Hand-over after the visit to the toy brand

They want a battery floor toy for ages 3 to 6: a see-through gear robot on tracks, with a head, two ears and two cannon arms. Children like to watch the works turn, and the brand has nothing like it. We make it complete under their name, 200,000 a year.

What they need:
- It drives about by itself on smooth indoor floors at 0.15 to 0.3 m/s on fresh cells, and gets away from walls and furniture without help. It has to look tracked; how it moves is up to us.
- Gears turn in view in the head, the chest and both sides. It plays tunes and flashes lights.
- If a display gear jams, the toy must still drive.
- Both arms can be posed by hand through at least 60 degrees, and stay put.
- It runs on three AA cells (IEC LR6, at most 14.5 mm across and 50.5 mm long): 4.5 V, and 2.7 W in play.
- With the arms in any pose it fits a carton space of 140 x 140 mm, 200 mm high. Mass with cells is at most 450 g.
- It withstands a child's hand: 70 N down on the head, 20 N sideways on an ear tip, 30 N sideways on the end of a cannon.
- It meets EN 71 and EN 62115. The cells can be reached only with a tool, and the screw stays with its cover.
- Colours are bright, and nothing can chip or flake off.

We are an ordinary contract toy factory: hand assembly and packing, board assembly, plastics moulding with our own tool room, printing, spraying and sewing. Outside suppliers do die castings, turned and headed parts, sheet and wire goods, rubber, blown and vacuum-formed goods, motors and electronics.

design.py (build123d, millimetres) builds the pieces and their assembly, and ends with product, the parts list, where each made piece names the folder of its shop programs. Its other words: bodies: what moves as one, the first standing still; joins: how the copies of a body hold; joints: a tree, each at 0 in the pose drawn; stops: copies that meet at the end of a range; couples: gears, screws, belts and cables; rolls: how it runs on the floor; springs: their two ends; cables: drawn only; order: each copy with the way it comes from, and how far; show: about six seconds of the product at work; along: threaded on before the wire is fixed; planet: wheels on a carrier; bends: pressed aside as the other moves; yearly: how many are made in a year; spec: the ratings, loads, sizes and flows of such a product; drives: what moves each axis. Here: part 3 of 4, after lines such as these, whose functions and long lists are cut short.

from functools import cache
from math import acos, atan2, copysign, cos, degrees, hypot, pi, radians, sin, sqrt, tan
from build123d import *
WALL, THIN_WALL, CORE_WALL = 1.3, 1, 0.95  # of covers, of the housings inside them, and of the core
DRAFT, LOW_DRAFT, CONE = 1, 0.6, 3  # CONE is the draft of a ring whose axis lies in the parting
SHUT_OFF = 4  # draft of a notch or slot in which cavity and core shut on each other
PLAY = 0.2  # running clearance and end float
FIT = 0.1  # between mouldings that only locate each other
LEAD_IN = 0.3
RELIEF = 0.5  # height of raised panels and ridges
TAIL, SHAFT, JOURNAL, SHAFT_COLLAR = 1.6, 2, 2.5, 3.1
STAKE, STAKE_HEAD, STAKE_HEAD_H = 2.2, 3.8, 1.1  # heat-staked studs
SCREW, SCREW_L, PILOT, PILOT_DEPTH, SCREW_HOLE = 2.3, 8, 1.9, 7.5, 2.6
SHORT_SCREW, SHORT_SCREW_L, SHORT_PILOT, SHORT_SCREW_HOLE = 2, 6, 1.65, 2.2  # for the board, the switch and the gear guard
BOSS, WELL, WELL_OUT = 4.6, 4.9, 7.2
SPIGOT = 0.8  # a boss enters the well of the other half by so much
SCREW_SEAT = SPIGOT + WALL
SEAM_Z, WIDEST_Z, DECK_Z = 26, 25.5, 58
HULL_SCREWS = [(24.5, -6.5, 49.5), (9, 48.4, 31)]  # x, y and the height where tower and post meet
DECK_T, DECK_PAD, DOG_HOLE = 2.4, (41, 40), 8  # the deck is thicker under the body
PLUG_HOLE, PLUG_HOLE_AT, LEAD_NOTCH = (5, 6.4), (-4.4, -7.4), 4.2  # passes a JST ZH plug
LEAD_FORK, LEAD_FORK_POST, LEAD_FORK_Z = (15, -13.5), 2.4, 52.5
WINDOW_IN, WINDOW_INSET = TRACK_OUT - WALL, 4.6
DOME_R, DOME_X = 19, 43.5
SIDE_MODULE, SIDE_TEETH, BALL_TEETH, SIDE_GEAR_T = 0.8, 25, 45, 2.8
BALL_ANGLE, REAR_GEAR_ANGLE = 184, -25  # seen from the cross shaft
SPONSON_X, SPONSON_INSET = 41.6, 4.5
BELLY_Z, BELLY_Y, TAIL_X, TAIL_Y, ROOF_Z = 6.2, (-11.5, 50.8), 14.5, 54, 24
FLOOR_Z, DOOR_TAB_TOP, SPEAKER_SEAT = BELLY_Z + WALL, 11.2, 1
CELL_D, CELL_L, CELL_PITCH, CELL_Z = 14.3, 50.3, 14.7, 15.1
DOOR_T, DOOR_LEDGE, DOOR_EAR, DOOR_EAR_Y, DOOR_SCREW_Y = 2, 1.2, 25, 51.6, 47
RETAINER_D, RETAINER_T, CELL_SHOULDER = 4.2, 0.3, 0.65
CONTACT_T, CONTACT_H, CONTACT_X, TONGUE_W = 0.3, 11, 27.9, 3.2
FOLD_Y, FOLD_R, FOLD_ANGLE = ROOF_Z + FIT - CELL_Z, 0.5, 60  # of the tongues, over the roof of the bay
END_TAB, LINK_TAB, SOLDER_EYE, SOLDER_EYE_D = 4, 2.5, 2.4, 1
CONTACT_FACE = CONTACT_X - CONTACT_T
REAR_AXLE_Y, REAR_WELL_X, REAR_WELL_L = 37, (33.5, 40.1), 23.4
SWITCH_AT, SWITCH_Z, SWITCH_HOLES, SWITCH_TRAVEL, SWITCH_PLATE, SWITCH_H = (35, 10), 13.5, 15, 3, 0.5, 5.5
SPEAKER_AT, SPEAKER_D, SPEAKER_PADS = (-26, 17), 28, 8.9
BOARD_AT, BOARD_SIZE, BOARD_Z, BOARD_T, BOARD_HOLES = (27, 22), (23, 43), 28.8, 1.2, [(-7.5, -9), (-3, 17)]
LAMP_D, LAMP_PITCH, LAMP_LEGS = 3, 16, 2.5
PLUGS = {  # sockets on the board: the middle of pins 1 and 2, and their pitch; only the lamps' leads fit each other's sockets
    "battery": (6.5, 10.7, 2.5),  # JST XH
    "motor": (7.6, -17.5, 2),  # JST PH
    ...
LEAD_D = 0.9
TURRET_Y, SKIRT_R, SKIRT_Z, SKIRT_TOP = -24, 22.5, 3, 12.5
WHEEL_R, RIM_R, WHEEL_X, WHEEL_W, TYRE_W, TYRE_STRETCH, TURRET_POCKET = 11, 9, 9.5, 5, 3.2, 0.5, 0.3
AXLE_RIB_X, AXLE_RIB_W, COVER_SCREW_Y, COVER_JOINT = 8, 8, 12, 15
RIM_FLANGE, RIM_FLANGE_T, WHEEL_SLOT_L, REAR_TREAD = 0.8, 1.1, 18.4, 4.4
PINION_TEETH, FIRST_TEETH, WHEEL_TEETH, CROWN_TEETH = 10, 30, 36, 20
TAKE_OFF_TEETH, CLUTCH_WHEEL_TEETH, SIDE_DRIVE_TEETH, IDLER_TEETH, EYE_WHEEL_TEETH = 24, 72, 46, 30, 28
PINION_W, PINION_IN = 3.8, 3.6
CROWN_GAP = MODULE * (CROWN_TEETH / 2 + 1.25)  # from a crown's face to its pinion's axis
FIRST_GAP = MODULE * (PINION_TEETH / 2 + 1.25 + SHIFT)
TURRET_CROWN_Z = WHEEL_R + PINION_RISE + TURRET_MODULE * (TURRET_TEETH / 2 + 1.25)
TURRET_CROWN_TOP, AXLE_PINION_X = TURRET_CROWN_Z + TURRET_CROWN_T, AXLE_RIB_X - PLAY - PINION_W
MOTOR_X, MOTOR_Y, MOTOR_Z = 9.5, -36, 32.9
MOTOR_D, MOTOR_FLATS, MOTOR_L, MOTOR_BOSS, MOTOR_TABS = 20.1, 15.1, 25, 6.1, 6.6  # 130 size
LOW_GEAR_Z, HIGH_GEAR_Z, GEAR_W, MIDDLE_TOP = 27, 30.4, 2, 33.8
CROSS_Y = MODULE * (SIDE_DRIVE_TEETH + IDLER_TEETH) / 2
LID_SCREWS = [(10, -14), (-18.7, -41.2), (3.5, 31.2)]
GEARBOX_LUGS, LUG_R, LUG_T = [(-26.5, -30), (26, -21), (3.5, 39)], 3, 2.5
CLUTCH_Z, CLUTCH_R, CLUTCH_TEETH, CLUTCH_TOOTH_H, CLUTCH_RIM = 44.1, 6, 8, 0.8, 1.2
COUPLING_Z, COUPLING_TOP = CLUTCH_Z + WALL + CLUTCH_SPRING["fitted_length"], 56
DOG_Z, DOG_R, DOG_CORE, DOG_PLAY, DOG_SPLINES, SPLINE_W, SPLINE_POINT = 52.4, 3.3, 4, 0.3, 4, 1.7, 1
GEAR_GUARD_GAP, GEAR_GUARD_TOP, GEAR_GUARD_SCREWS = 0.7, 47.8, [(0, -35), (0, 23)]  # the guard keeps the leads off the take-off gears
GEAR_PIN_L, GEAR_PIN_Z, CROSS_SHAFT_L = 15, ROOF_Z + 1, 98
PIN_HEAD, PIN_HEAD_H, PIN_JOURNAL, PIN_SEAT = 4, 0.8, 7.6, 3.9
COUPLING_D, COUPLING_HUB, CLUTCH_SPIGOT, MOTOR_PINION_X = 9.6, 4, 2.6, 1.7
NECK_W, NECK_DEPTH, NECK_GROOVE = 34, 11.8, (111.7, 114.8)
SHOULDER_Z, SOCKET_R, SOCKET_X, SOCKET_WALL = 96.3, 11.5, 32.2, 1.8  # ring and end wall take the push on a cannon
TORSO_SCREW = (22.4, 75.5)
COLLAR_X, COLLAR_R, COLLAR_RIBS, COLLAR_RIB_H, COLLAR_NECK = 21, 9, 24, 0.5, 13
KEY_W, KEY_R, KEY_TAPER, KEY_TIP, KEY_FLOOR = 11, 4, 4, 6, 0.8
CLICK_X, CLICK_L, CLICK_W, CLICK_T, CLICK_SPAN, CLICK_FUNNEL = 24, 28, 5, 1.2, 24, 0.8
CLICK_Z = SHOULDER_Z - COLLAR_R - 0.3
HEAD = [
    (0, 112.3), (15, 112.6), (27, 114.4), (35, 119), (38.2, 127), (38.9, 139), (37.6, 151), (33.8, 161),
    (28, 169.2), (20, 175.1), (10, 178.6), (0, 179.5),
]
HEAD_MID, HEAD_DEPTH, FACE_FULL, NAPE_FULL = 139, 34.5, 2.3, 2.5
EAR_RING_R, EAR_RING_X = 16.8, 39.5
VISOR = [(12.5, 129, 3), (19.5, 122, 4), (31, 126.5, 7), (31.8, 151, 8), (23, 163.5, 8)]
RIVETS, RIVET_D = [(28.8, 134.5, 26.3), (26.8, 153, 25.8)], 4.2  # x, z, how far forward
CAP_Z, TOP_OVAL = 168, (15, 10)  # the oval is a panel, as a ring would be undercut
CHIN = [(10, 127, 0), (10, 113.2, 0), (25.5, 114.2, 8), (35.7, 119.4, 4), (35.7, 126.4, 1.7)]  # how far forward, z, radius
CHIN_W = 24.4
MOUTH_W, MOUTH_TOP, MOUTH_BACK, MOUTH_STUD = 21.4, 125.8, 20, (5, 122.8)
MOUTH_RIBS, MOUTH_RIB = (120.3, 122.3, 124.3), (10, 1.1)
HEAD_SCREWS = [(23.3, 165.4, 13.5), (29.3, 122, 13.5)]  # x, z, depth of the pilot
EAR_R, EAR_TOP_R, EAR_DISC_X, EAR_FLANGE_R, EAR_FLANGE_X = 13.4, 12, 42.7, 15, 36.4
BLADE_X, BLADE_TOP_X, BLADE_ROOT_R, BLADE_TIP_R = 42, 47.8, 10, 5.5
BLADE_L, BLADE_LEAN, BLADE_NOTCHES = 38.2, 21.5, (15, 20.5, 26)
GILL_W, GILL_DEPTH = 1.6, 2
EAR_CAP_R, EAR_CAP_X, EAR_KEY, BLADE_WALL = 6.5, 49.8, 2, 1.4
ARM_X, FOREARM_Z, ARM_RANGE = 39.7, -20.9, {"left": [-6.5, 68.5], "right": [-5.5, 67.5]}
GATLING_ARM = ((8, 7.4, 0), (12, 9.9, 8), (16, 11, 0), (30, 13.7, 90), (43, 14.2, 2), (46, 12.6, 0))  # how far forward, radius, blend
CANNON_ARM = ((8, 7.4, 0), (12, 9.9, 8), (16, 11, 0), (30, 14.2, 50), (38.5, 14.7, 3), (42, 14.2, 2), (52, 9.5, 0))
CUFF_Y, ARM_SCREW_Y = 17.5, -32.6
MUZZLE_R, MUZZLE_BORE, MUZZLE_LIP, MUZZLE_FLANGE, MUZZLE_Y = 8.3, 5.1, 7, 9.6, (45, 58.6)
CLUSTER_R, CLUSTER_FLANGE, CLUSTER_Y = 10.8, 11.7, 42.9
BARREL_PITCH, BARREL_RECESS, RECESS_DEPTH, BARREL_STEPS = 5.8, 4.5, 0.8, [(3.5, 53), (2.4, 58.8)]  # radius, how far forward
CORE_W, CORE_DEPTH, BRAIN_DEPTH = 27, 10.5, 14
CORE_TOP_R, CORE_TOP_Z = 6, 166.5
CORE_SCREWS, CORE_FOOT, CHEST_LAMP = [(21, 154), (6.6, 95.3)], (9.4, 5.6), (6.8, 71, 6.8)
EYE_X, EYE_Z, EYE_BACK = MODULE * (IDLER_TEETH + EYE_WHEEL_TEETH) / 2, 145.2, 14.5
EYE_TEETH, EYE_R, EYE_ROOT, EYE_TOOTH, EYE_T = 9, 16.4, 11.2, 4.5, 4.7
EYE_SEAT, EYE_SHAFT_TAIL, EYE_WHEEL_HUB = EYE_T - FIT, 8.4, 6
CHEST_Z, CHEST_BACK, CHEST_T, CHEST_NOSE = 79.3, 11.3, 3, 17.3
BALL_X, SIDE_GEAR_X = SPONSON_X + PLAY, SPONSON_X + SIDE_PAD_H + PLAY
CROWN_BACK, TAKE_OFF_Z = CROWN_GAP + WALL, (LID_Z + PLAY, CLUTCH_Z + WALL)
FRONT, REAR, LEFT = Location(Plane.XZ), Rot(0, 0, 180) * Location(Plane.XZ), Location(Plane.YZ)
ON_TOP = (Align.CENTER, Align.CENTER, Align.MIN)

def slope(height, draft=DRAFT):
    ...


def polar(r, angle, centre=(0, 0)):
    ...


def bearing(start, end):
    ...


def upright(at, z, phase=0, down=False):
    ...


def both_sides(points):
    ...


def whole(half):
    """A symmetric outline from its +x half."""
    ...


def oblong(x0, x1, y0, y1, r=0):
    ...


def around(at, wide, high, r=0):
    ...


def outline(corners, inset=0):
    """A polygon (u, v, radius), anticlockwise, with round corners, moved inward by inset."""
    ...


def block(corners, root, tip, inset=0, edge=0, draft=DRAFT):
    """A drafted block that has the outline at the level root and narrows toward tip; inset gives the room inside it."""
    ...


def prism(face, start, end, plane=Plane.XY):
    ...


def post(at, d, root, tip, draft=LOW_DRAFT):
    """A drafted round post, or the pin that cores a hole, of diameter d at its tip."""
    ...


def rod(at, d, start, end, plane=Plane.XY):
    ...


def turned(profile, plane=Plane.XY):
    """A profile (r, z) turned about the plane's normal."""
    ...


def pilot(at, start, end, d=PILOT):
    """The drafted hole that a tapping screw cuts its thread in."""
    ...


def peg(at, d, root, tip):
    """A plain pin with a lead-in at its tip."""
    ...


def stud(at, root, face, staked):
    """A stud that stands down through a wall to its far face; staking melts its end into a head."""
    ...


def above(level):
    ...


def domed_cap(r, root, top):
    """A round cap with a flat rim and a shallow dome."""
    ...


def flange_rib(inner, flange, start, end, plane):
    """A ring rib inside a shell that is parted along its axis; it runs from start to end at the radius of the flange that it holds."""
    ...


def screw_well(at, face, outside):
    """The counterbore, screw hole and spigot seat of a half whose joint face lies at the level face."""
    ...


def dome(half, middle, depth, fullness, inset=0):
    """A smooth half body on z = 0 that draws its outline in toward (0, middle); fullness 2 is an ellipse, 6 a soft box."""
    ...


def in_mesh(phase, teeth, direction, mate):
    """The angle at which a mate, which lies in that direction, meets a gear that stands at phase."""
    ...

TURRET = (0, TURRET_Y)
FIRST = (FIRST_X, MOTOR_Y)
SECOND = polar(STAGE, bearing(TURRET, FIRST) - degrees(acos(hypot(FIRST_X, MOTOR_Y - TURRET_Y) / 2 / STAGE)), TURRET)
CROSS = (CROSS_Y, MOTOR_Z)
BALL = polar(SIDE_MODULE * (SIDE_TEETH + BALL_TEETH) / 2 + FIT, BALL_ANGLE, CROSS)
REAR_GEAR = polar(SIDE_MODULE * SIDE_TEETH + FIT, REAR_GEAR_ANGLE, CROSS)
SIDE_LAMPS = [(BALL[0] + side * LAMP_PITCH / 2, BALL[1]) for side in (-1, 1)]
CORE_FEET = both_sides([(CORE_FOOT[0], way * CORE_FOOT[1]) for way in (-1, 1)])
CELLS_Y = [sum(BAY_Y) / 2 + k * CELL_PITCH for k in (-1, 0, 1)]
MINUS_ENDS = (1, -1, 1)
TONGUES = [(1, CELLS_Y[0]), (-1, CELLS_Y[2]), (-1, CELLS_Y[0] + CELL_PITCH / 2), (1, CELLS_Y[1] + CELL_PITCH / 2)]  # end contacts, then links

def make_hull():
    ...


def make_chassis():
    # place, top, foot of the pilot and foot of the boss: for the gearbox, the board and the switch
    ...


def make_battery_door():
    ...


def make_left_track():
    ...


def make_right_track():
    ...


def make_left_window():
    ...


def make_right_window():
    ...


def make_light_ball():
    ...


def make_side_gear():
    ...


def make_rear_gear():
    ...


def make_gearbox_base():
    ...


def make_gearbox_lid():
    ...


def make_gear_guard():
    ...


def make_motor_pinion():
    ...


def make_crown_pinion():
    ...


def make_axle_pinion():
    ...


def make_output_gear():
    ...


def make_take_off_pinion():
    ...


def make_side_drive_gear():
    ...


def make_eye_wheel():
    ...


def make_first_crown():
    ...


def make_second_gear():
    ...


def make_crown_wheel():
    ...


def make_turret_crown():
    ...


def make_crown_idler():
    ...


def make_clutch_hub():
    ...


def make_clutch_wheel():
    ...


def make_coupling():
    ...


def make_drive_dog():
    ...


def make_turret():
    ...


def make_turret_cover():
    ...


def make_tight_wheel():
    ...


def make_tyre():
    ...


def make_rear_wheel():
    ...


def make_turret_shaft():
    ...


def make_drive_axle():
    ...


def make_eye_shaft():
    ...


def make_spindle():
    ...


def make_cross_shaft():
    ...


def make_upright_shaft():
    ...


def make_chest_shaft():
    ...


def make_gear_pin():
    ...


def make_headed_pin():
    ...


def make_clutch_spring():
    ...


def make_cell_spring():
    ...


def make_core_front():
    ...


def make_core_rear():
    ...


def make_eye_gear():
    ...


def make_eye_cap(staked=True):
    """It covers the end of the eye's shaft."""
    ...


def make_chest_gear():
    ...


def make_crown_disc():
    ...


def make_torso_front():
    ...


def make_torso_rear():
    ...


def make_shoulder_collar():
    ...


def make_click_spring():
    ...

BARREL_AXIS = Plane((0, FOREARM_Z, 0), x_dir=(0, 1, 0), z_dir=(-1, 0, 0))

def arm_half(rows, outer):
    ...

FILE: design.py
def make_left_arm_outer():
    return arm_half(GATLING_ARM, True)


def make_left_arm_inner():
    return mirror(arm_half(GATLING_ARM, False), about=Plane.XY)


def make_right_arm_outer():
    return mirror(arm_half(CANNON_ARM, True), about=Plane.XY)


def make_right_arm_inner():
    return arm_half(CANNON_ARM, False)


def make_muzzle():
    length = MUZZLE_Y[1] - MUZZLE_Y[0]
    with BuildPart() as muzzle:
        with BuildSketch(Plane.XZ):
            outside = [(MUZZLE_FLANGE, 0), (MUZZLE_FLANGE, WALL), (MUZZLE_R, WALL), (MUZZLE_R - PLAY, length - 0.9), (MUZZLE_R - 1, length)]
            inside = [(MUZZLE_BORE + LEAD_IN, length), (MUZZLE_BORE, length - LEAD_IN), (MUZZLE_BORE + FIT, length - MUZZLE_LIP)]
            hollow = [(MUZZLE_R - PLAY - WALL, length - MUZZLE_LIP), (MUZZLE_R - WALL, 0)]  # cored from behind
            Polygon(*outside, *inside, *hollow, align=None)
        revolve(axis=Axis.Z)
    return muzzle.part


def make_barrel_cluster():
    face = GATLING_ARM[-1][0] - CLUSTER_Y
    barrels = [polar(BARREL_PITCH, turn) for turn in (0, 90, 180, 270)]
    with BuildPart() as cluster:
        with BuildSketch():  # flange with two keyways
            Circle(CLUSTER_FLANGE)
            with GridLocations(0, 2 * CLUSTER_R + 2, 1, 2):
                Rectangle(2 + 2 * PLAY, 2, mode=Mode.SUBTRACT)
        extrude(amount=WALL)
        Cylinder(CLUSTER_R, face, align=ON_TOP)
        Cylinder(CLUSTER_R - 1, RECESS_DEPTH, align=ON_TOP, mode=Mode.SUBTRACT)
        with BuildSketch(Plane.XY.offset(face)):
            with Locations((0, 0), *barrels):
                Circle(BARREL_RECESS)
        extrude(amount=-RECESS_DEPTH, mode=Mode.SUBTRACT)
        for r, out in BARREL_STEPS:
            add([post(at, 2 * r - LEAD_IN, 1, out - CLUSTER_Y, DRAFT) for at in barrels])
        for r, out in BARREL_STEPS:  # cored from behind
            add([post(at, 2 * (r - WALL - FIT), 0, out - CLUSTER_Y - WALL, DRAFT) for at in barrels], mode=Mode.SUBTRACT)
    return cluster.part


# ---------------------------------------------------------------- head

EAR_AXIS = Plane((0, HEAD_MID, 0), x_dir=(0, 1, 0), z_dir=(1, 0, 0))


@cache
def head_dome(inset, front):
    return dome(HEAD, HEAD_MID, HEAD_DEPTH, FACE_FULL if front else NAPE_FULL, inset)


def chin(inset):
    return prism(outline([(z, out, r) for out, z, r in CHIN[::-1]], inset), -20, 20, Plane.YZ)


@cache
def head_body(inset=0, front=False):
    r, x = EAR_RING_R - inset, EAR_RING_X - inset
    edge = 0.9 * (1 - inset / WALL) + FIT
    with BuildPart() as body:
        add(head_dome(inset, front))
        ring = turned([(0, 28), (r, 28), (r, x - edge), (r - edge, x), (0, x + slope(r - edge, CONE))], EAR_AXIS) & above(0)
        add([ring, ring.mirror(Plane.YZ)])
        if front:
            add(chin(inset) & block(oblong(-CHIN_W / 2, CHIN_W / 2, 100, 140), CHIN[0][0], 45, inset))
    return body.part


def head_ways():
    """Notches in the joint face for the neck, above and in its groove, and for the ears."""
    deep = NECK_DEPTH - WALL + FIT
    half = NECK_W / 2 - WALL + FIT + slope(deep, SHUT_OFF - LOW_DRAFT)
    return [
        block(oblong(-NECK_W / 2 - LEAD_IN, NECK_W / 2 + LEAD_IN, NECK_GROOVE[1] - 2 * FIT, 122), 0, NECK_DEPTH + LEAD_IN, draft=LOW_DRAFT),
        block(oblong(-half, half, 105, 120), 0, deep, draft=SHUT_OFF),
        *(rod((0, 0), 2 * (EAR_R + FIT), way * EAR_FLANGE_X, way * 45, EAR_AXIS) for way in (-1, 1)),
    ]


def head_half(front):
    screws = both_sides(HEAD_SCREWS)
    inside = [flange_rib(EAR_R - 1, EAR_FLANGE_R, EAR_FLANGE_X - FIT - WALL, EAR_FLANGE_X - FIT, EAR_AXIS)]
    inside += [block(oblong(EAR_FLANGE_X - 1, EAR_RING_X, HEAD_MID - EAR_KEY / 2, HEAD_MID + EAR_KEY / 2), EAR_RING_R, EAR_R + FIT)] * front
    inside += [piece.mirror(Plane.YZ) for piece in inside] + [post(at, BOSS if front else WELL_OUT, 30, 0) for at in screws]
    low, high = NECK_GROOVE[0] + FIT, NECK_GROOVE[1] - 2 * FIT
    with BuildPart() as head:
        add(head_body(0, front))
        panels = [prism(Face(Wire([Edge.make_ellipse(*TOP_OVAL)])), -170, -190, Plane.XZ), prism(outline(oblong(-40, 40, CAP_Z, CAP_Z + 1)), -1, 40)]
        panels += [prism(outline(whole(VISOR)), 10, 40)] * front
        add([head_dome(-RELIEF, front) & panel for panel in panels])
        if front:
            add([peg(at, RIVET_D, at[2] - 5, at[2]) for at in both_sides(RIVETS)])
        add(head_body(WALL, front).cut(*inside), mode=Mode.SUBTRACT)
        # plate that sits in the neck's groove
        plate = block(oblong(-NECK_W / 2 - 2, NECK_W / 2 + 2, low, high + 1), 0, NECK_DEPTH + 2.4, draft=LOW_DRAFT)
        add(plate - block(oblong(-30, 30, high, 125), 0, 20, draft=LOW_DRAFT))
        add(head_ways(), mode=Mode.SUBTRACT)
        if front:
            add([rod(at, BOSS, 0, -SPIGOT) for at in screws])
            add([pilot((x, y), -SPIGOT, deep) for x, y, deep in screws], mode=Mode.SUBTRACT)
            add([rod(at, STAKE + PLAY, 32, 40) for at in both_sides([MOUTH_STUD])], mode=Mode.SUBTRACT)
        else:
            add([cut for at in screws for cut in screw_well(at, 0, 30)], mode=Mode.SUBTRACT)
    return head.part


def make_head_front():
    return head_half(True)


def make_head_rear():
    return head_half(False)


def mouth_outline(grow=0, draft=DRAFT):
    return block(whole([(MOUTH_W / 2, 105, 0), (MOUTH_W / 2 + LEAD_IN, MOUTH_TOP + LEAD_IN, 4)]), MOUTH_BACK, 45, -grow, draft=draft)


def make_mouth(staked=True):
    face = CHIN[-1][0] + WALL
    with BuildPart() as mouth:
        add(chin(-WALL))
        add(mouth_outline(), mode=Mode.INTERSECT)
        with BuildSketch(Plane.XY.offset(face - WALL)):
            with Locations([(0, y) for y in MOUTH_RIBS]):
                SlotOverall(*MOUTH_RIB)
        extrude(amount=WALL + 0.4)
        add(chin(0), mode=Mode.SUBTRACT)
        add([stud(at, face - 1, face - 2 * WALL, staked) for at in both_sides([MOUTH_STUD])])
    return mouth.part


def blade_outline():
    """The blade's corners, upright; it is then leant back by BLADE_LEAN."""
    spread = (BLADE_ROOT_R - BLADE_TIP_R) / BLADE_L
    foot, top = BLADE_ROOT_R * (1 + spread), BLADE_TIP_R - spread * 2.5
    return whole([(foot, -BLADE_ROOT_R, BLADE_ROOT_R - 1.5), (top, BLADE_L + BLADE_TIP_R - RELIEF, 3)])


def blade(inset=0, root=BLADE_X):
    top = Plane((0, 0, BLADE_TOP_X - inset), z_dir=(0, 1.2, BLADE_L))  # it thins toward its tip
    with BuildPart() as body:
        add(block(blade_outline(), root, 52, inset, draft=3))
        split(bisect_by=top, keep=Keep.BOTTOM)
        fillet(body.faces().sort_by(Axis.Z)[-1].edges(), 1.8 - inset)
    return body.part.rotate(Axis.Z, -BLADE_LEAN)


def make_left_ear():
    lean = Rot(0, 0, -BLADE_LEAN)
    gills = [(BLADE_ROOT_R - (BLADE_ROOT_R - BLADE_TIP_R) * y / BLADE_L, y) for y in BLADE_NOTCHES]
    disc = [(EAR_R, EAR_FLANGE_X), (EAR_R - FIT, EAR_RING_X + RELIEF), (EAR_TOP_R + LEAD_IN, EAR_DISC_X - 0.6), (EAR_TOP_R - 0.6, EAR_DISC_X)]
    with BuildPart() as ear:
        add(rod((0, 0), 2 * EAR_FLANGE_R, EAR_FLANGE_X, EAR_RING_X - WALL - FIT))  # flange
        add(lean * prism(outline(oblong(-BLADE_ROOT_R, BLADE_ROOT_R, 0, 20)), 30, 45), mode=Mode.SUBTRACT)  # open under the blade
        add(prism(outline(around((-EAR_R - 1, 0), 2, EAR_KEY + PLAY)), 30, 45), mode=Mode.SUBTRACT)  # keyway
        add([turned([(0, EAR_FLANGE_X), *disc, (0, EAR_DISC_X)]), domed_cap(EAR_CAP_R, BLADE_X, EAR_CAP_X), blade()])
        add(lean * prism(outline(blade_outline()), EAR_RING_X, BLADE_X) & rod((0, 0), 2 * (EAR_R - PLAY), 30, 45))
        # it is hollow from the inner side
        add(post((0, 0), 2 * (EAR_TOP_R - 1), EAR_FLANGE_X, EAR_DISC_X - WALL, CONE), mode=Mode.SUBTRACT)
        add(post((0, 0), 2 * EAR_CAP_R - 4, BLADE_X, EAR_CAP_X - 2.2), mode=Mode.SUBTRACT)
        gill_walls = [lean * block(around(at, 2 * GILL_DEPTH + 2, GILL_W + 2 * BLADE_WALL), 50, BLADE_X) for at in gills]
        add(blade(BLADE_WALL, EAR_FLANGE_X).cut(*gill_walls), mode=Mode.SUBTRACT)
        add([lean * block(around(at, 2 * GILL_DEPTH, GILL_W), 50, BLADE_X + 1.2, draft=2) for at in gills], mode=Mode.SUBTRACT)
    return ear.part


def make_right_ear():
    return mirror(make_left_ear(), about=Plane.XY)


# ---------------------------------------------------------------- electrics


def contact_outline(wide, tab):
    """A flat plate about the cells' axis; its tongue passes the roof of the bay, and goes on as a tab."""
    ceiling = ROOF_Z - WALL - CELL_Z
    return whole([(wide / 2, -CONTACT_H / 2, 1), (wide / 2, ceiling, RELIEF), (TONGUE_W / 2, ceiling, PLAY), (TONGUE_W / 2, FOLD_Y + tab, 0)])

def on_tab(length):
    """The middle of a folded tab, (y, z), so far along it."""
    fold_end = polar(FOLD_R, FOLD_ANGLE - 90, (FOLD_Y, CONTACT_T / 2 + FOLD_R))
    return polar(length - FOLD_R * radians(FOLD_ANGLE), FOLD_ANGLE, fold_end)


def contact(wide, tab):
    """A contact whose tab is folded over the roof, so that it can't be pulled out."""
    with BuildPart() as plate:
        extrude(outline(contact_outline(wide, 0)), CONTACT_T)
        with BuildSketch(Plane.YZ):
            with BuildLine():
                fold = JernArc((FOLD_Y, CONTACT_T / 2), (1, 0), FOLD_R, FOLD_ANGLE)
                Line(fold @ 1, on_tab(tab))
            trace(line_width=CONTACT_T)
        extrude(amount=TONGUE_W / 2, both=True)
    return plate.part


def make_end_contact():
    with BuildPart() as end:
        add(contact(CONTACT_H, END_TAB))
        with Locations(Pos(0, *on_tab(SOLDER_EYE)) * Rot(FOLD_ANGLE, 0, 0)):
            Cylinder(SOLDER_EYE_D / 2, 2 * CONTACT_T, mode=Mode.SUBTRACT)
    return end.part


def make_link_contact():
    return contact(CONTACT_H + CELL_PITCH, LINK_TAB)


def make_sound_board():
    with BuildPart() as board:
        with BuildSketch():
            Rectangle(*BOARD_SIZE)
            with Locations(BOARD_HOLES):
                Circle(SHORT_SCREW_HOLE / 2, mode=Mode.SUBTRACT)
        extrude(amount=BOARD_T)
    return board.part


def motor_section(inset):
    with BuildSketch() as section:
        Circle(MOTOR_D / 2 - inset)
        Rectangle(MOTOR_D, MOTOR_FLATS - 2 * inset, mode=Mode.INTERSECT)
    return section.sketch.face()


def make_motor():
    with BuildPart() as motor:
        add(prism(motor_section(0), 0, 5 - MOTOR_L))
        fillet(motor.faces().sort_by(Axis.Z)[-1].edges(), 0.9)
        add([prism(motor_section(0.5), 5 - MOTOR_L, -MOTOR_L), rod((0, 0), MOTOR_BOSS, -MOTOR_L - 1.5, 1.6)])  # end cap and bearing bosses
        add(rod((0, 0), SHAFT + 0.04, -2.6, 1.6), mode=Mode.SUBTRACT)
        with Locations(both_sides([(MOTOR_TABS, 0, -MOTOR_L - 1.5)])):
            Box(0.4, 2, 3)  # terminals
    return motor.part


def make_motor_shaft():
    with BuildPart() as rotor:
        add(peg((0, 0), SHAFT, -2.5, 9))
    return rotor.part


def make_speaker():
    rim, cone, floor = SPEAKER_D / 2, SPEAKER_D / 2 - 2.8, 11
    with BuildPart() as speaker:
        membrane = [(0, -1.2), (4.8, -1.8), (cone, -0.6), (rim - 2, -0.6), (rim - 2, 0)]
        basket = [(rim, 0), (rim, -1.1), (cone + 0.5, -1.1), (floor + 0.4, -3.1), (6.75, -3.1), (6.75, -5), (0, -5)]
        add(turned(membrane + basket))
        with Locations((0, -SPEAKER_PADS, -3.4)):
            Box(5.2, 3.6, 0.6)  # solder pads
    return speaker.part


def make_switch():
    with BuildPart() as switch:
        with BuildSketch():  # mounting plate
            RectangleRounded(5.8, SWITCH_HOLES + 4.6, 1)
            with GridLocations(0, SWITCH_HOLES, 1, 2):
                Circle(SHORT_SCREW_HOLE / 2, mode=Mode.SUBTRACT)
        extrude(amount=SWITCH_PLATE)
        Box(5.8, 10.4, SWITCH_H, align=ON_TOP)
        Box(3.1, 3 + SWITCH_TRAVEL, 2, align=ON_TOP, mode=Mode.SUBTRACT)
        with Locations([(0, y, SWITCH_H) for y in (-SWITCH_TRAVEL, 0, SWITCH_TRAVEL)]):
            Box(1.4, 0.4, 3, align=ON_TOP)  # solder tags
    return switch.part


def make_switch_lever():
    with BuildPart() as lever:
        with Locations((0, 0, -9)):
            Box(3, 3, 10.95, align=ON_TOP)
    return lever.part


def make_lamp():
    with BuildPart() as lamp:
        Cylinder(LAMP_D / 2, 5.2, align=ON_TOP)
        fillet(lamp.edges().group_by(Axis.Z)[-1], 1.4)
        Cylinder(1.9, 1, align=ON_TOP)
        with Locations([(0, way * LAMP_LEGS / 2, -2) for way in (-1, 1)]):
            Box(0.5, 0.5, 4)
    return lamp.part


def make_cell():  # IEC LR6
    with BuildPart() as cell:
        Cylinder(CELL_D / 2, CELL_L - 1.2, align=ON_TOP)
        chamfer(cell.edges().filter_by(GeomType.CIRCLE), 0.4)
        Cylinder(2.55, CELL_L, align=ON_TOP)
    return cell.part


def tapping_screw(d, length):
    shank = [(0, -length), (0.1 * d, -length), (d / 2, 0.8 * d - length), (d / 2, 0)]
    head = [(0.95 * d, 0), (0.95 * d, 0.48 * d), (0.63 * d, 0.83 * d), (0, 0.83 * d)]
    with BuildPart() as screw:
        add(turned(shank + head))
        with Locations((0, 0, 0.83 * d)):  # cross recess
            Box(d, 0.5, 2, mode=Mode.SUBTRACT)
            Box(0.5, d, 2, mode=Mode.SUBTRACT)
    return screw.part


def make_screw():
    return tapping_screw(SCREW, SCREW_L)


def make_short_screw():
    return tapping_screw(SHORT_SCREW, SHORT_SCREW_L)


def make_retainer():
    """It grips the door screw's thread, so that the screw stays in the door; its bore is drawn at the thread's size."""
    with BuildPart() as washer:
        Cylinder(RETAINER_D / 2, RETAINER_T, align=ON_TOP)
        Hole(SCREW / 2)
    return washer.part


# ---------------------------------------------------------------- assembly

SECOND_PHASE = in_mesh(0, PINION_TEETH, bearing(FIRST, SECOND), WHEEL_TEETH)
OUTPUT_PHASE = in_mesh(SECOND_PHASE, PINION_TEETH, bearing(SECOND, TURRET), WHEEL_TEETH)
CLUTCH_PHASE = in_mesh(90, TAKE_OFF_TEETH, 90, CLUTCH_WHEEL_TEETH)
EYE_PHASE = -8
SIDE_LAMP_X = SPONSON_X - WALL - 1


def across(at, x, phase=0, rightward=False):
    """On an axis along x through (y, z)."""
    return LEFT * upright(at, x, phase, rightward)


def sides(at, x, phase=0, inward=False):
    return [across(at, x, phase, inward), across(at, -x, phase, not inward)]


def facing(at, out, phase=0, rearward=False):
    """On an axis along y through (x, z), out in front of the middle."""
    return FRONT * upright(at, out, phase, rearward)


def in_bay(end, y, out):
    """At one end of the battery bay, on the line of the cells, facing inward."""
    return Location(Plane((end * out, y, CELL_Z), x_dir=(0, -end, 0), z_dir=(-end, 0, 0)))


LEFT_ARM, RIGHT_ARM = (Pos(side * ARM_X, 0, SHOULDER_Z) * LEFT for side in (1, -1))
MOTOR = Location(Plane((MOTOR_X, MOTOR_Y, MOTOR_Z), x_dir=(0, 1, 0), z_dir=(-1, 0, 0)))
RIGHT_EYE, LEFT_EYE = facing((-EYE_X, EYE_Z), EYE_BACK, EYE_PHASE), facing((EYE_X, EYE_Z), EYE_BACK, in_mesh(EYE_PHASE, EYE_TEETH, 0, EYE_TEETH))

if __name__ == "__main__":
    screw, short_screw, lamp, cell, cell_spring = make_screw(), make_short_screw(), make_lamp(), make_cell(), make_cell_spring()
    tight_wheel, crown_pinion, crown_idler, eye_gear = make_tight_wheel(), make_crown_pinion(), make_crown_idler(), make_eye_gear()
    gear_pin, headed_pin = make_gear_pin(), make_headed_pin()
    tyre, rear_wheel, side_gear, rear_gear, light_ball = make_tyre(), make_rear_wheel(), make_side_gear(), make_rear_gear(), make_light_ball()
    collar, click_spring, end_contact, link_contact = make_shoulder_collar(), make_click_spring(), make_end_contact(), make_link_contact()
    axle = (TURRET_Y, WHEEL_R)
    assembly = Compound(children=[
        Location() * make_chassis(),  # Chassis-1
        Location() * make_hull(),  # Hull-1
        Location() * make_battery_door(),  # Battery door-1
        LEFT * make_left_track(),  # Left track-1
        LEFT * make_right_track(),  # Right track-1
        LEFT * make_left_window(),  # Left window-1
        LEFT * make_right_window(),  # Right window-1
        *[place * side_gear for place in sides(CROSS, SIDE_GEAR_X)],  # Side gear
        *[place * rear_gear for place in sides(REAR_GEAR, SIDE_GEAR_X, in_mesh(0, SIDE_TEETH, REAR_GEAR_ANGLE, SIDE_TEETH))],  # Rear gear
        *[place * light_ball for place in sides(BALL, BALL_X, in_mesh(0, SIDE_TEETH, BALL_ANGLE, BALL_TEETH))],  # Light ball
        *[place * rear_wheel for place in sides((REAR_AXLE_Y, WHEEL_R), sum(REAR_WELL_X) / 2)],  # Rear wheel
        *[place * headed_pin for place in sides((REAR_AXLE_Y, WHEEL_R), SPONSON_X, inward=True)],  # Headed pin
        Location() * make_gearbox_base(),  # Gearbox base-1
        Location() * make_gearbox_lid(),  # Gearbox lid-1
        Location() * make_gear_guard(),  # Gear guard-1
        MOTOR * make_motor(),  # Motor-1
        MOTOR * make_motor_shaft(),  # Motor shaft-1
        across((MOTOR_Y, MOTOR_Z), MOTOR_PINION_X, 90) * make_motor_pinion(),  # Motor pinion-1
        *[upright(at, GEAR_PIN_Z) * gear_pin for at in (FIRST, SECOND)],  # Gear pin
        upright(FIRST, MOTOR_Z + FIRST_GAP, down=True) * make_first_crown(),  # First crown-1
        upright(SECOND, HIGH_GEAR_Z, SECOND_PHASE) * make_second_gear(),  # Second gear-1
        upright(TURRET, LOW_GEAR_Z, OUTPUT_PHASE) * make_output_gear(),  # Output gear-1
        upright(TURRET, 0) * make_turret_shaft(),  # Turret shaft-1
        upright(TURRET, TURRET_CROWN_Z, down=True) * make_turret_crown(),  # Turret crown-1
        upright(TURRET, TAKE_OFF_Z[1], 90, down=True) * make_take_off_pinion(),  # Take-off pinion-1
        upright(TURRET, 0) * make_turret(),  # Turret-1
        upright(TURRET, 0) * make_turret_cover(),  # Turret cover-1
        across(axle, 0) * make_drive_axle(),  # Drive axle-1
        across(axle, AXLE_PINION_X, 90) * make_axle_pinion(),  # Axle pinion-1
        *[place * tight_wheel for place in sides(axle, WHEEL_X)],  # Tight wheel
        *[place * tyre for place in sides(axle, WHEEL_X + RIM_FLANGE_T)],  # Tyre
        Location() * make_spindle(),  # Spindle-1
        upright((0, 0), MOTOR_Z - CROWN_BACK, in_mesh(0, IDLER_TEETH, -90, SIDE_DRIVE_TEETH)) * make_side_drive_gear(),  # Side drive gear-1
        upright((0, 0), CLUTCH_Z, CLUTCH_PHASE) * make_clutch_hub(),  # Clutch hub-1
        upright((0, 0), CLUTCH_Z, CLUTCH_PHASE) * make_clutch_wheel(),  # Clutch wheel-1
        upright((0, 0), CLUTCH_Z + WALL) * make_clutch_spring(),  # Clutch spring-1
        upright((0, 0), COUPLING_Z) * make_coupling(),  # Coupling-1
        upright((0, CROSS_Y), MOTOR_Z - CROWN_GAP) * crown_idler,  # Crown idler-1
        across(CROSS, 0) * make_cross_shaft(),  # Cross shaft-1
        across(CROSS, PINION_IN, -90) * crown_pinion,  # Crown pinion-1
        FRONT * make_core_front(),  # Core front-1
        REAR * make_core_rear(),  # Core rear-1
        Location() * make_upright_shaft(),  # Upright shaft-1
        upright((0, 0), DOG_Z) * make_drive_dog(),  # Drive dog-1
        upright((0, 0), CHEST_Z + PINION_IN + PINION_W, -90, down=True) * crown_pinion,  # Crown pinion-2
        upright((0, 0), EYE_Z + PINION_IN, -90) * crown_pinion,  # Crown pinion-3
        upright((0, 0), CORE_TOP_Z + PLAY) * make_crown_disc(),  # Crown disc-1
        facing((0, CHEST_Z), CROWN_GAP, 90, rearward=True) * make_crown_wheel(),  # Crown wheel-1
        facing((0, CHEST_Z), 0) * make_chest_shaft(),  # Chest shaft-1
        facing((0, CHEST_Z), CHEST_BACK) * make_chest_gear(),  # Chest gear-1
        facing((0, EYE_Z), CROWN_GAP, 90, rearward=True) * crown_idler,  # Crown idler-2
        facing((-EYE_X, EYE_Z), CROWN_BACK, in_mesh(90, IDLER_TEETH, 180, EYE_WHEEL_TEETH), rearward=True) * make_eye_wheel(),  # Eye wheel-1
        facing((-EYE_X, EYE_Z), 0) * make_eye_shaft(),  # Eye shaft-1
        facing((EYE_X, EYE_Z), EYE_BACK - PIN_JOURNAL) * headed_pin,  # Headed pin-3
        RIGHT_EYE * eye_gear,  # Right eye-1
        LEFT_EYE * eye_gear,  # Left eye-1
        *[eye * Pos(0, 0, EYE_SEAT) * make_eye_cap() for eye in (RIGHT_EYE, LEFT_EYE)],  # Eye cap
        FRONT * make_torso_front(),  # Torso front-1
        REAR * make_torso_rear(),  # Torso rear-1
        *[Pos(side * CLICK_X, 0, CLICK_Z) * click_spring for side in (1, -1)],  # Click spring
        *[place * collar for place in sides((0, SHOULDER_Z), COLLAR_X)],  # Shoulder collar
        LEFT_ARM * make_left_arm_outer(),  # Left arm outer-1
        LEFT_ARM * make_left_arm_inner(),  # Left arm inner-1
        LEFT_ARM * Location(BARREL_AXIS) * Pos(0, 0, CLUSTER_Y) * make_barrel_cluster(),  # Barrel cluster-1
        RIGHT_ARM * make_right_arm_outer(),  # Right arm outer-1
        RIGHT_ARM * make_right_arm_inner(),  # Right arm inner-1
        RIGHT_ARM * Location(BARREL_AXIS) * Pos(0, 0, MUZZLE_Y[0]) * make_muzzle(),  # Muzzle-1
        FRONT * make_head_front(),  # Head front-1
        REAR * make_head_rear(),  # Head rear-1
        FRONT * make_mouth(),  # Mouth-1
        across((0, HEAD_MID), 0) * make_left_ear(),  # Left ear-1
        across((0, HEAD_MID), 0) * make_right_ear(),  # Right ear-1
        *[in_bay(end, y, CONTACT_X) * end_contact for end, y in TONGUES[:2]],  # End contact
        *[in_bay(end, y, CONTACT_X) * link_contact for end, y in TONGUES[2:]],  # Link contact
        *[in_bay(end, y, CONTACT_FACE) * cell_spring for end, y in zip(MINUS_ENDS, CELLS_Y)],  # Cell spring
        *[in_bay(end, y, CELL_L - CONTACT_FACE) * cell for end, y in zip(MINUS_ENDS, CELLS_Y)],  # Cell
        upright(BOARD_AT, BOARD_Z) * make_sound_board(),  # Sound board-1
        upright(SPEAKER_AT, ROOF_Z + SPEAKER_SEAT, down=True) * make_speaker(),  # Speaker-1
        upright(SWITCH_AT, SWITCH_Z) * make_switch(),  # Switch-1
        upright(SWITCH_AT, SWITCH_Z) * Pos(0, -SWITCH_TRAVEL / 2) * make_switch_lever(),  # Switch lever-1
        *[place * lamp for at in SIDE_LAMPS for place in sides(at, SIDE_LAMP_X)],  # Lamp
        *[facing(at, CHEST_LAMP[2] - 1) * lamp for at in both_sides([CHEST_LAMP])],  # Lamp
        *[upright((0, TURRET_Y + y), COVER_JOINT - SCREW_SEAT, down=True) * screw for y in (-COVER_SCREW_Y, COVER_SCREW_Y)],  # Screw
        *[upright(at, MOTOR_Z + SCREW_SEAT) * screw for at in LID_SCREWS],  # Screw
        *[upright(at, MOTOR_Z) * screw for at in GEARBOX_LUGS],  # Screw
        *[facing(at, -SCREW_SEAT, rearward=True) * screw for at in both_sides([*CORE_SCREWS, TORSO_SCREW, *HEAD_SCREWS])],  # Screw
        *[place * screw for place in sides((ARM_SCREW_Y, SHOULDER_Z + FOREARM_Z), ARM_X - SCREW_SEAT, inward=True)],  # Screw
        *[place * screw for place in sides((0, SHOULDER_Z), ARM_X - KEY_FLOOR, inward=True)],  # Screw
        *[upright(at, DECK_Z - DECK_T, down=True) * screw for at in CORE_FEET],  # Screw
        *[upright(at, at[2] - SCREW_SEAT, down=True) * screw for at in both_sides(HULL_SCREWS)],  # Screw
        upright((0, DOOR_SCREW_Y), FLOOR_Z - DOOR_T, down=True) * screw,  # Screw-31
        upright((0, DOOR_SCREW_Y), FLOOR_Z) * make_retainer(),  # Retainer-1
        *[upright(SWITCH_AT, SWITCH_Z + SWITCH_PLATE) * Pos(0, way * SWITCH_HOLES / 2) * short_screw for way in (-1, 1)],  # Short screw
        *[upright(BOARD_AT, BOARD_Z + BOARD_T) * Pos(at) * short_screw for at in BOARD_HOLES],  # Short screw
        *[upright(at, GEAR_GUARD_TOP) * short_screw for at in GEAR_GUARD_SCREWS],  # Short screw
    ])


# ---------------------------------------------------------------- product

X, Y, Z = [1, 0, 0], [0, 1, 0], [0, 0, 1]
ABOVE, BELOW, AHEAD, BEHIND, PORT, STARBOARD = Z, [0, 0, -1], [0, -1, 0], Y, X, [-1, 0, 0]
NAVY, LIME, TURQUOISE, ORANGE = "#1f2b5c plastic", "#b4d92e plastic", "#2fc6d8 plastic", "#ff8a1e plastic"
YELLOW, PINK, WHITE, BLACK = "#f7cd3b plastic", "#f4558d plastic", "#f2f0e8 plastic", "black plastic"
POM, WIRE = "acetal (POM)", "cold-heading steel C10C"
HANDS = [(1, "left", 1), (2, "right", -1)]  # number of the copy, name, side
CLICKS = [[f"Click spring-{k}", f"Shoulder collar-{k}"] for k, _, _ in HANDS]
MOTOR_RPM, REDUCTION = 6700, FIRST_TEETH / PINION_TEETH * (WHEEL_TEETH / PINION_TEETH) ** 2
MOTOR_NAME = "small brushed DC motor 130 with knurled shaft, 6 V, 12500 rpm"
SWITCH_NAME = "slide switch SS-12F15 with mounting plate, 0.5 A 50 V, lever 9"


def made(material, finish, *names, **more):
    return {name: {"folder": name.lower().replace(" ", "_").replace("-", "_"), "material": material, "finish": finish, **more} for name in names}


def copies(name, first, last):
    return [f"{name}-{k}" for k in range(first, last + 1)]


def hinge(name, at, axis, on="frame", **more):
    return {"name": name, "type": "hinge", "on": on, "moves": name, "at": list(at), "axis": axis, **more}


def geared(follows, drive, ratio, driven, driver):
    return {"follows": follows, "drive": drive, "ratio": ratio, "between": [driven, driver]}


def put(names, way=None, travel=30, **more):
    return {"put": [names] if isinstance(names, str) else names, **({"from": way, "travel": travel} if way else {}), **more}


def group(name, *steps):
    return {"group": name, "steps": list(steps)}


def lead(colour, *points):
    """A 28 AWG lead through points on the frame."""
    ways = [(Vector(points[min(k + 1, len(points) - 1)]) - Vector(points[max(k - 1, 0)])).normalized() for k in range(len(points))]
    return {"d": LEAD_D, "finish": f"{colour} plastic", "through": [["frame", list(point), list(way)] for point, way in zip(points, ways)]}


def from_plug(name, pin):
    """Where a lead rises from its socket; pin 1 lies at -x."""
    x, y, pitch = PLUGS[name]
    x, y = BOARD_AT[0] + x + (pin - 1.5) * pitch, BOARD_AT[1] + y
    return (x, y, BOARD_Z + BOARD_T), (x, y, BOARD_Z + BOARD_T + 4), (x, y, BOARD_Z + BOARD_T + 8)


def harness():
    """Two leads from each socket, side by side; they cross above the gearbox, whose outer gears lie under the guard."""
    (hole_x, hole_y), (fork_x, fork_y), fork_z = PLUG_HOLE_AT, LEAD_FORK, LEAD_FORK_Z + 1.5
    tag_x, tag_z = CONTACT_X - on_tab(SOLDER_EYE)[1], CELL_Z + on_tab(SOLDER_EYE)[0] + LEAD_IN
    gap_x = BOARD_AT[0] + BOARD_SIZE[0] / 2 + LEAD_D  # between the board and the side wall
    leg_x, (front_lamp, _), (rear_lamp, _) = SIDE_LAMP_X - 3.8, *SIDE_LAMPS
    plus = [(31, 30, 42.5), (15, 30, 44), (-13, 30, 44), (-21, 33, 37), (-26, CELLS_Y[2], 30), (-tag_x, CELLS_Y[2], tag_z)]
    minus = [(37.6, 29, 41), (gap_x, 26, 36), (gap_x, 25, 28.5), (37, 22, 26), (30, 11, 26.6), (tag_x, CELLS_Y[0], tag_z)]
    leads = [lead("red", *from_plug("battery", 1), *plus), lead("black", *from_plug("battery", 2), *minus)]
    for pin, way, colour in ((1, 1, "red"), (2, -1, "black")):
        step = way * 0.6
        leg_z = BALL[1] + way * LAMP_LEGS / 2
        chest_x, chest_y, chest_z = CHEST_LAMP[0] - 0.3, 2.5 - CHEST_LAMP[2], CHEST_LAMP[1] + way * LAMP_LEGS / 2
        ways = {
            "motor": [
                (34.6 - step, -1, 42), (36 - step, -14, 39), *([(38.4, -28, 37.5), (38.4, -37, 35.5)] if pin == 1 else [(38.2, -22, 35.5)]),
                (MOTOR_X + MOTOR_L + 2.7, MOTOR_Y - way * MOTOR_TABS + 0.3, MOTOR_Z),
            ],
            "switch": [
                (37 - step, 37, 41), (gap_x, 32 - step, 37), (gap_x, 29 - step, 28.5), (38.8, 23, 25.4 + step), (36.5 + step, 16, 24),
                (SWITCH_AT[0], SWITCH_AT[1] + (pin == 1) * SWITCH_TRAVEL + 0.3, SWITCH_Z + SWITCH_H + 2.8),
            ],
            "speaker": [
                (16.5, 33 + step, 43), (0, 33 + step, 44), (-13, 32.5 + step, 43), (-22, 28 + step, 36),
                (SPEAKER_AT[0] - 2 * step, SPEAKER_AT[1] + SPEAKER_PADS, ROOF_Z + SPEAKER_SEAT + 3.8),
            ],
            "left": [(34 - step, 7, 44.5), (31 - step, -1, 43), (30.5, -1.2 + step, leg_z + 4), (leg_x, rear_lamp, leg_z)],
            "right": [
                (25, 17 + step, 43), (14, 25 + step, 44), (0, 27.5 + step, 44), (-13, 25 + step, 44), (-25, 10 + step, 38), (-31, 1, leg_z + 1),
                (-leg_x, rear_lamp, leg_z),
            ],
            "chest": [  # the loop over the motor lets the body be lifted to reach the plug
                (28 - step, 2.5, 46), (31.5 - step, -4, 48.5), (34 - step, -15, 48), (34.5 - step, -28, 46), (29, -36 + step, 45),
                (23.5 + step, -28, 47.5), (22 + step, -18, 51.5), *((fork_x + x, fork_y + step, fork_z) for x in (3.5, 1.5, -3)),
                (2, fork_y + step, fork_z - 1.5), (hole_x + 1 + step, hole_y - 2 + step, fork_z - 1), (hole_x + step, hole_y + 0.6, DECK_Z - 1),
                (hole_x + step, hole_y + 1, DECK_Z + 3), (hole_x + step, chest_y - 1, chest_z - 3), (-chest_x, chest_y, chest_z),
            ],
        }
        leads += [lead({"switch": "yellow", "speaker": "white"}.get(name, colour), *from_plug(name, pin), *ways[name]) for name in ways]
        for x in (leg_x, -leg_x):  # on to the second lamp of each pair
            leads.append(lead(colour, (x, rear_lamp - 0.3, leg_z), (x - copysign(1.5, x), BALL[0], leg_z), (x, front_lamp + 0.3, leg_z)))
        leads.append(lead(colour, (-chest_x, chest_y, chest_z), (0, chest_y, chest_z - 1), (chest_x, chest_y, chest_z)))
    return leads


product = {
    "name": "Clear gear robot on tracks",
    "yearly": 200000,
    "pieces": {
        **made("ABS", NAVY, "Chassis", "Hull", "Battery door", "Turret", "Turret cover"),
        **made("PP", LIME, "Left track", "Right track"),
        **made("ABS", "clear", "Left window", "Right window", "Torso front", "Torso rear", "Head front", "Head rear"),
        **made("PS", "clear", "Light ball"),
        **made("ABS", TURQUOISE, "Core front", "Core rear", "Left ear", "Right ear", "Gearbox base", "Gearbox lid", "Gear guard"),
        **made("ABS", ORANGE, "Left arm outer", "Left arm inner", "Right arm outer", "Right arm inner"),
        **made("ABS", ORANGE, "Barrel cluster", "Muzzle", "Shoulder collar", "Side gear"),
        **made("ABS", ORANGE, "Mouth", set=True),
        **made("ABS", YELLOW, "Chest gear", "Rear gear"),
        **made("ABS", PINK, "Crown disc"),
        **made("ABS", WHITE, "Eye cap", set=True),
        **made("ABS", YELLOW, "Right eye", folder="eye_gear"),
        **made("ABS", PINK, "Left eye", folder="eye_gear"),
        **made(POM, WHITE, "Motor pinion", "First crown", "Second gear", "Output gear", "Crown wheel", "Crown pinion", "Crown idler"),
        **made(POM, WHITE, "Take-off pinion", "Side drive gear", "Eye wheel", "Clutch hub", "Clutch wheel", "Coupling", "Drive dog"),
        **made(POM, WHITE, "Turret crown", "Axle pinion"),
        **made(POM, WHITE, "Click spring", flexible=True),
        **made(POM, BLACK, "Tight wheel"),
        **made("PP", BLACK, "Rear wheel"),
        **made("TPE", "black rubber", "Tyre"),
        **made(WIRE, "nickel", "Turret shaft", "Drive axle", "Spindle", "Cross shaft", "Upright shaft"),
        **made(WIRE, "nickel", "Chest shaft", "Eye shaft", "Gear pin", "Headed pin"),
        **made("stainless steel 304", "stainless steel", "Clutch spring"),
        **made("spring steel", "nickel", "Cell spring"),
        **made("brass C260", "nickel", "End contact", "Link contact", set=True),
        **made("FR4", "green", "Sound board"),
        "Motor": {"bought": MOTOR_NAME, "material": "steel", "finish": "zinc steel", "grams": 16.6},
        "Motor shaft": {"bought": MOTOR_NAME, "material": "steel", "finish": "steel", "grams": 0.27},
        "Speaker": {"bought": "small loudspeaker 28 mm, 8 ohm, 0.25 W", "material": "steel", "finish": "zinc steel", "grams": 5.5},
        "Switch": {"bought": SWITCH_NAME, "material": "steel", "finish": "zinc steel", "grams": 1},
        "Switch lever": {"bought": SWITCH_NAME, "material": POM, "finish": BLACK, "grams": 0.1},
        "Lamp": {"bought": "colour-changing LED 3 mm with built-in driver, 5 V 20 mA", "material": "epoxy", "finish": "clear", "grams": 0.15},
        "Cell": {"bought": "CELL AA", "grams": 23},
        "Screw": {"bought": "TAPPING 2.3x8"},
        "Short screw": {"bought": "TAPPING 2x6"},
        "Retainer": {"bought": "retaining washer for a captive screw 2.3, 4.2 x 0.3", "material": "PA6", "finish": WHITE, "grams": 0.004},
    },
    "bodies": {
        "frame": ["Chassis-1"],
        "turret": ["Turret-1", "Turret cover-1", "Screw-1", "Screw-2"],
        "drive axle": ["Drive axle-1", "Axle pinion-1", *copies("Tight wheel", 1, 2), *copies("Tyre", 1, 2)],
        "left rear wheel": ["Rear wheel-1"],
        "right rear wheel": ["Rear wheel-2"],
        "turret shaft": ["Turret shaft-1", "Output gear-1", "Turret crown-1", "Take-off pinion-1"],
        "second gear": ["Second gear-1"],
        "first crown": ["First crown-1"],
        "motor": ["Motor shaft-1", "Motor pinion-1"],
        "clutch": ["Spindle-1", "Side drive gear-1", "Clutch hub-1", "Clutch wheel-1", "Clutch spring-1", "Coupling-1"],
        "side idler": ["Crown idler-1"],
        "cross shaft": ["Cross shaft-1", "Crown pinion-1", "Side gear-1", "Side gear-2"],
        "left ball": ["Light ball-1"],
        "right ball": ["Light ball-2"],
        "left rear gear": ["Rear gear-1"],
        "right rear gear": ["Rear gear-2"],
        "upright shaft": ["Upright shaft-1", "Drive dog-1", "Crown pinion-2", "Crown pinion-3", "Crown disc-1"],
        "chest gear": ["Chest shaft-1", "Crown wheel-1", "Chest gear-1"],
        "eye idler": ["Crown idler-2"],
        "right eye": ["Eye shaft-1", "Eye wheel-1", "Right eye-1", "Eye cap-1"],
        "left eye": ["Headed pin-3", "Left eye-1", "Eye cap-2"],
        "left arm": ["Left arm outer-1", "Left arm inner-1", "Barrel cluster-1", "Shoulder collar-1", "Screw-19", "Screw-21"],
        "right arm": ["Right arm outer-1", "Right arm inner-1", "Muzzle-1", "Shoulder collar-2", "Screw-20", "Screw-22"],
        "switch": ["Switch lever-1"],
    },
    "joins": [
        *([piece, on, "press"] for on, pieces in {
            "Motor shaft-1": ["Motor pinion-1"],
            "Turret shaft-1": ["Output gear-1", "Turret crown-1", "Take-off pinion-1"],
            "Drive axle-1": ["Axle pinion-1", *copies("Tight wheel", 1, 2)],
            "Tight wheel-1": ["Tyre-1"],
            "Tight wheel-2": ["Tyre-2"],
            "Spindle-1": ["Side drive gear-1", "Clutch hub-1", "Coupling-1"],
            "Cross shaft-1": ["Crown pinion-1", "Side gear-1", "Side gear-2"],
            "Upright shaft-1": ["Drive dog-1", "Crown pinion-2", "Crown pinion-3", "Crown disc-1"],
            "Chest shaft-1": ["Crown wheel-1", "Chest gear-1"],
            "Eye shaft-1": ["Eye wheel-1", "Right eye-1"],
            "Headed pin-3": ["Left eye-1"],
            "Gearbox base-1": ["Gear pin-1", "Gear pin-2"],
            "Chassis-1": copies("Headed pin", 1, 2),
        }.items() for piece in pieces),
        ["Eye cap-1", "Right eye-1", "stake"], ["Eye cap-2", "Left eye-1", "stake"], ["Mouth-1", "Head front-1", "stake"],
        ["Left window-1", "Chassis-1", "snap"], ["Right window-1", "Chassis-1", "snap"],
        *([piece, "Chassis-1", "stake"] for piece in (*copies("End contact", 1, 2), *copies("Link contact", 1, 2))),
        *([spring, plate, "solder"] for spring, plate in zip(copies("Cell spring", 1, 3), ("End contact-1", "Link contact-1", "Link contact-2"))),
        *([piece, "Chassis-1", "glue"] for piece in ("Speaker-1", *copies("Lamp", 1, 4))),
        *([piece, "Core front-1", "glue"] for piece in copies("Lamp", 5, 6)),
    ],
    "joints": [
        # The turret is a differential: it keeps its heading while the wheels roll, and swings round when the way is blocked.
        hinge("turret shaft", (*TURRET, LOW_GEAR_Z), Z),
        hinge("turret", (*TURRET, ROOF_Z), Z, "turret shaft"),
        hinge("drive axle", (0, TURRET_Y, WHEEL_R), X, "turret"),
        hinge("second gear", (*SECOND, HIGH_GEAR_Z), Z),
        hinge("first crown", (*FIRST, MOTOR_Z), Z),
        hinge("motor", (MOTOR_X, MOTOR_Y, MOTOR_Z), X),
        hinge("clutch", (0, 0, MOTOR_Z), Z),
        hinge("side idler", (0, CROSS_Y, LOW_GEAR_Z), Z),
        hinge("cross shaft", (0, *CROSS), X),
        hinge("upright shaft", (0, 0, DECK_Z), Z),
        hinge("chest gear", (0, -CORE_DEPTH, CHEST_Z), Y),
        hinge("eye idler", (0, -CROWN_GAP, EYE_Z), Y),
        *(joint for k, name, side in HANDS for joint in (
            hinge(f"{name} rear wheel", (side * sum(REAR_WELL_X) / 2, REAR_AXLE_Y, WHEEL_R), X),
            hinge(f"{name} ball", (side * WINDOW_IN, *BALL), X),
            hinge(f"{name} rear gear", (side * DOME_X, *REAR_GEAR), X),
            hinge(f"{name} eye", (side * EYE_X, -BRAIN_DEPTH, EYE_Z), Y),
            hinge(f"{name} arm", (side * SOCKET_X, 0, SHOULDER_Z), STARBOARD, range=ARM_RANGE[name], holds_by=CLICKS[k - 1]),
        )),
        {"name": "switch", "type": "slide", "on": "frame", "moves": "switch", "at": [*SWITCH_AT, SWITCH_Z], "axis": Y, "range": [0, SWITCH_TRAVEL]},
    ],
    "stops": [
        {"joint": f"{name} arm", "at": end, "between": [f"{name.title()} arm {half}-1", other]}
        for name, ends in ARM_RANGE.items() for end, half, other in zip(ends, ("outer", "inner"), ("Hull-1", "Head front-1"))
    ],
    "couples": [
        {**geared("turret", "drive axle", 1, "Turret crown-1", "Axle pinion-1"), "planet": True},
        geared("second gear", "turret shaft", -WHEEL_TEETH / PINION_TEETH, "Second gear-1", "Output gear-1"),
        geared("first crown", "second gear", -WHEEL_TEETH / PINION_TEETH, "First crown-1", "Second gear-1"),
        geared("motor", "first crown", -FIRST_TEETH / PINION_TEETH, "Motor pinion-1", "First crown-1"),
        geared("clutch", "turret shaft", -TAKE_OFF_TEETH / CLUTCH_WHEEL_TEETH, "Clutch wheel-1", "Take-off pinion-1"),
        geared("side idler", "clutch", -SIDE_DRIVE_TEETH / IDLER_TEETH, "Crown idler-1", "Side drive gear-1"),
        geared("cross shaft", "side idler", 1, "Crown pinion-1", "Crown idler-1"),
        *(geared(f"{name} ball", "cross shaft", -SIDE_TEETH / BALL_TEETH, f"Light ball-{k}", f"Side gear-{k}") for k, name, _ in HANDS),
        *(geared(f"{name} rear gear", "cross shaft", -1, f"Rear gear-{k}", f"Side gear-{k}") for k, name, _ in HANDS),
        geared("upright shaft", "clutch", 1, "Drive dog-1", "Coupling-1"),
        geared("chest gear", "upright shaft", 1, "Crown wheel-1", "Crown pinion-2"),
        geared("eye idler", "upright shaft", 1, "Crown idler-2", "Crown pinion-3"),
        geared("right eye", "eye idler", -IDLER_TEETH / EYE_WHEEL_TEETH, "Eye wheel-1", "Crown idler-2"),
        geared("left eye", "right eye", -1, "Left eye-1", "Right eye-1"),
    ],
    "bends": CLICKS,
    "springs": [
        {"copy": "Clutch spring-1", "from": ["clutch", [0, 0, CLUTCH_Z + WALL]], "to": ["clutch", [0, 0, COUPLING_Z]]},
        *({"copy": copy, "from": ["frame", [end * CONTACT_FACE, y, CELL_Z]], "to": ["frame", [end * (CELL_L - CONTACT_FACE), y, CELL_Z]]}
          for copy, end, y in zip(copies("Cell spring", 1, 3), MINUS_ENDS, CELLS_Y)),
    ],
    # On fresh cells, behind both fuses, the motor gives 0.7 mN m at 6700 rpm and 3 mN m stalled; 38.9 to 1 at 70% gives 172 rpm and 0.2 m/s.
    "drives": [{
        "joint": "turret shaft", "by": ["Motor-1", "Motor shaft-1"],
        "rated": 0.019, "peak": 0.08, "speed": round(MOTOR_RPM * 6 / REDUCTION), "brake": False,
    }],
    "rolls": {
        "along": AHEAD, "driven_by": "drive axle",
        "wheels": [["drive axle", "Tyre-1"], ["drive axle", "Tyre-2"], ["left rear wheel", "Rear wheel-1"], ["right rear wheel", "Rear wheel-2"]],
    },

    # One rail: three AA cells on socket J1, 4.5 V, 0.6 A running and 1 A stalled, through a 0.75 A resettable fuse and two 4 A MOSFETs:
    #   one blocks reversed cells, the other switches the rail. The slide switch on J2, which is the only stop, carries the 0.5 mA
    #   that holds its gate low; an open switch or a broken lead cuts the rail. There are no sensors, encoders or brakes.
    # Motor: on the rail behind its own 0.35 A resettable fuse, which trips at a stall, with 100 nF across it (J3).
    # Speaker: from the melody chip, through a transistor (J4).
    # Lamps: a pair of leads to each window (J5, J6) and one up the core (J7), each pair behind a resistor; each lamp sets its own current.
    "cables": harness(),
    "order": [
        put("Chassis-1"),
        group("minus end", put("End contact-1"), put("Cell spring-1", STARBOARD)),
        group("front link", put("Link contact-1"), put("Cell spring-2", PORT)),
        group("rear link", put("Link contact-2"), put("Cell spring-3", STARBOARD)),
        put(["@minus end", "@front link", "@rear link", "End contact-2"], BELOW),
        put(["Switch-1", "Switch lever-1"], ABOVE, 60),
        put(copies("Short screw", 1, 2), ABOVE, 60),
        put(["Speaker-1", "Sound board-1"], ABOVE, 40),
        put(copies("Short screw", 3, 4), ABOVE, 40),
        put(["Lamp-1", "Lamp-3"], path=[[-6, 0, 0], [0, 0, 40]]),
        put(["Lamp-2", "Lamp-4"], path=[[6, 0, 0], [0, 0, 40]]),
        put(copies("Rear wheel", 1, 2), BELOW),
        put("Headed pin-1", PORT),
        put("Headed pin-2", STARBOARD),
        group("output", put("Turret shaft-1"), put("Output gear-1", ABOVE)),
        group("left wheel", put("Tight wheel-1"), put("Tyre-1", PORT)),
        group("right wheel", put("Tight wheel-2"), put("Tyre-2", STARBOARD)),
        group("axle", put("Drive axle-1"), put("Axle pinion-1", PORT), put("@left wheel", PORT), put("@right wheel", STARBOARD)),
        group("spindle", put("Spindle-1"), put("Side drive gear-1", BELOW)),
        group("cross", put("Cross shaft-1"), put("Crown pinion-1", PORT, 60)),
        group("motor", put(["Motor-1", "Motor shaft-1"]), put("Motor pinion-1", STARBOARD)),
        group(
            "gearbox",
            put("Gearbox base-1"), put(copies("Gear pin", 1, 2), ABOVE), put("@output", ABOVE, 40),
            put("Turret-1", BELOW), put("Turret crown-1", BELOW),
            *(put(piece, ABOVE) for piece in ("Second gear-1", "@spindle", "Crown idler-1", "@cross", "@motor", "First crown-1")),
            put("Gearbox lid-1", ABOVE), put(copies("Screw", 3, 5), ABOVE),
            # an anvil backs the foot of the spindle and of the turret shaft for these presses, so the axle comes after them
            *(put(piece, ABOVE) for piece in ("Clutch hub-1", "Clutch wheel-1", "Take-off pinion-1", "Gear guard-1", copies("Short screw", 5, 6))),
            put("Clutch spring-1", ABOVE), put("Coupling-1", ABOVE),
            *(put(piece, BELOW) for piece in ("@axle", "Turret cover-1", copies("Screw", 1, 2))),
        ),
        put("@gearbox", ABOVE, 70),
        put(copies("Screw", 6, 8), ABOVE, 40),
        *(put(f"Side gear-{k}", [side, 0, 0], 50) for k, _, side in HANDS),  # each against an anvil on the other, bare end of the cross shaft
        *(put(piece, [side, 0, 0], 50) for k, name, side in HANDS
          for piece in (f"Rear gear-{k}", f"Light ball-{k}", f"{name.title()} track-1", f"{name.title()} window-1")),
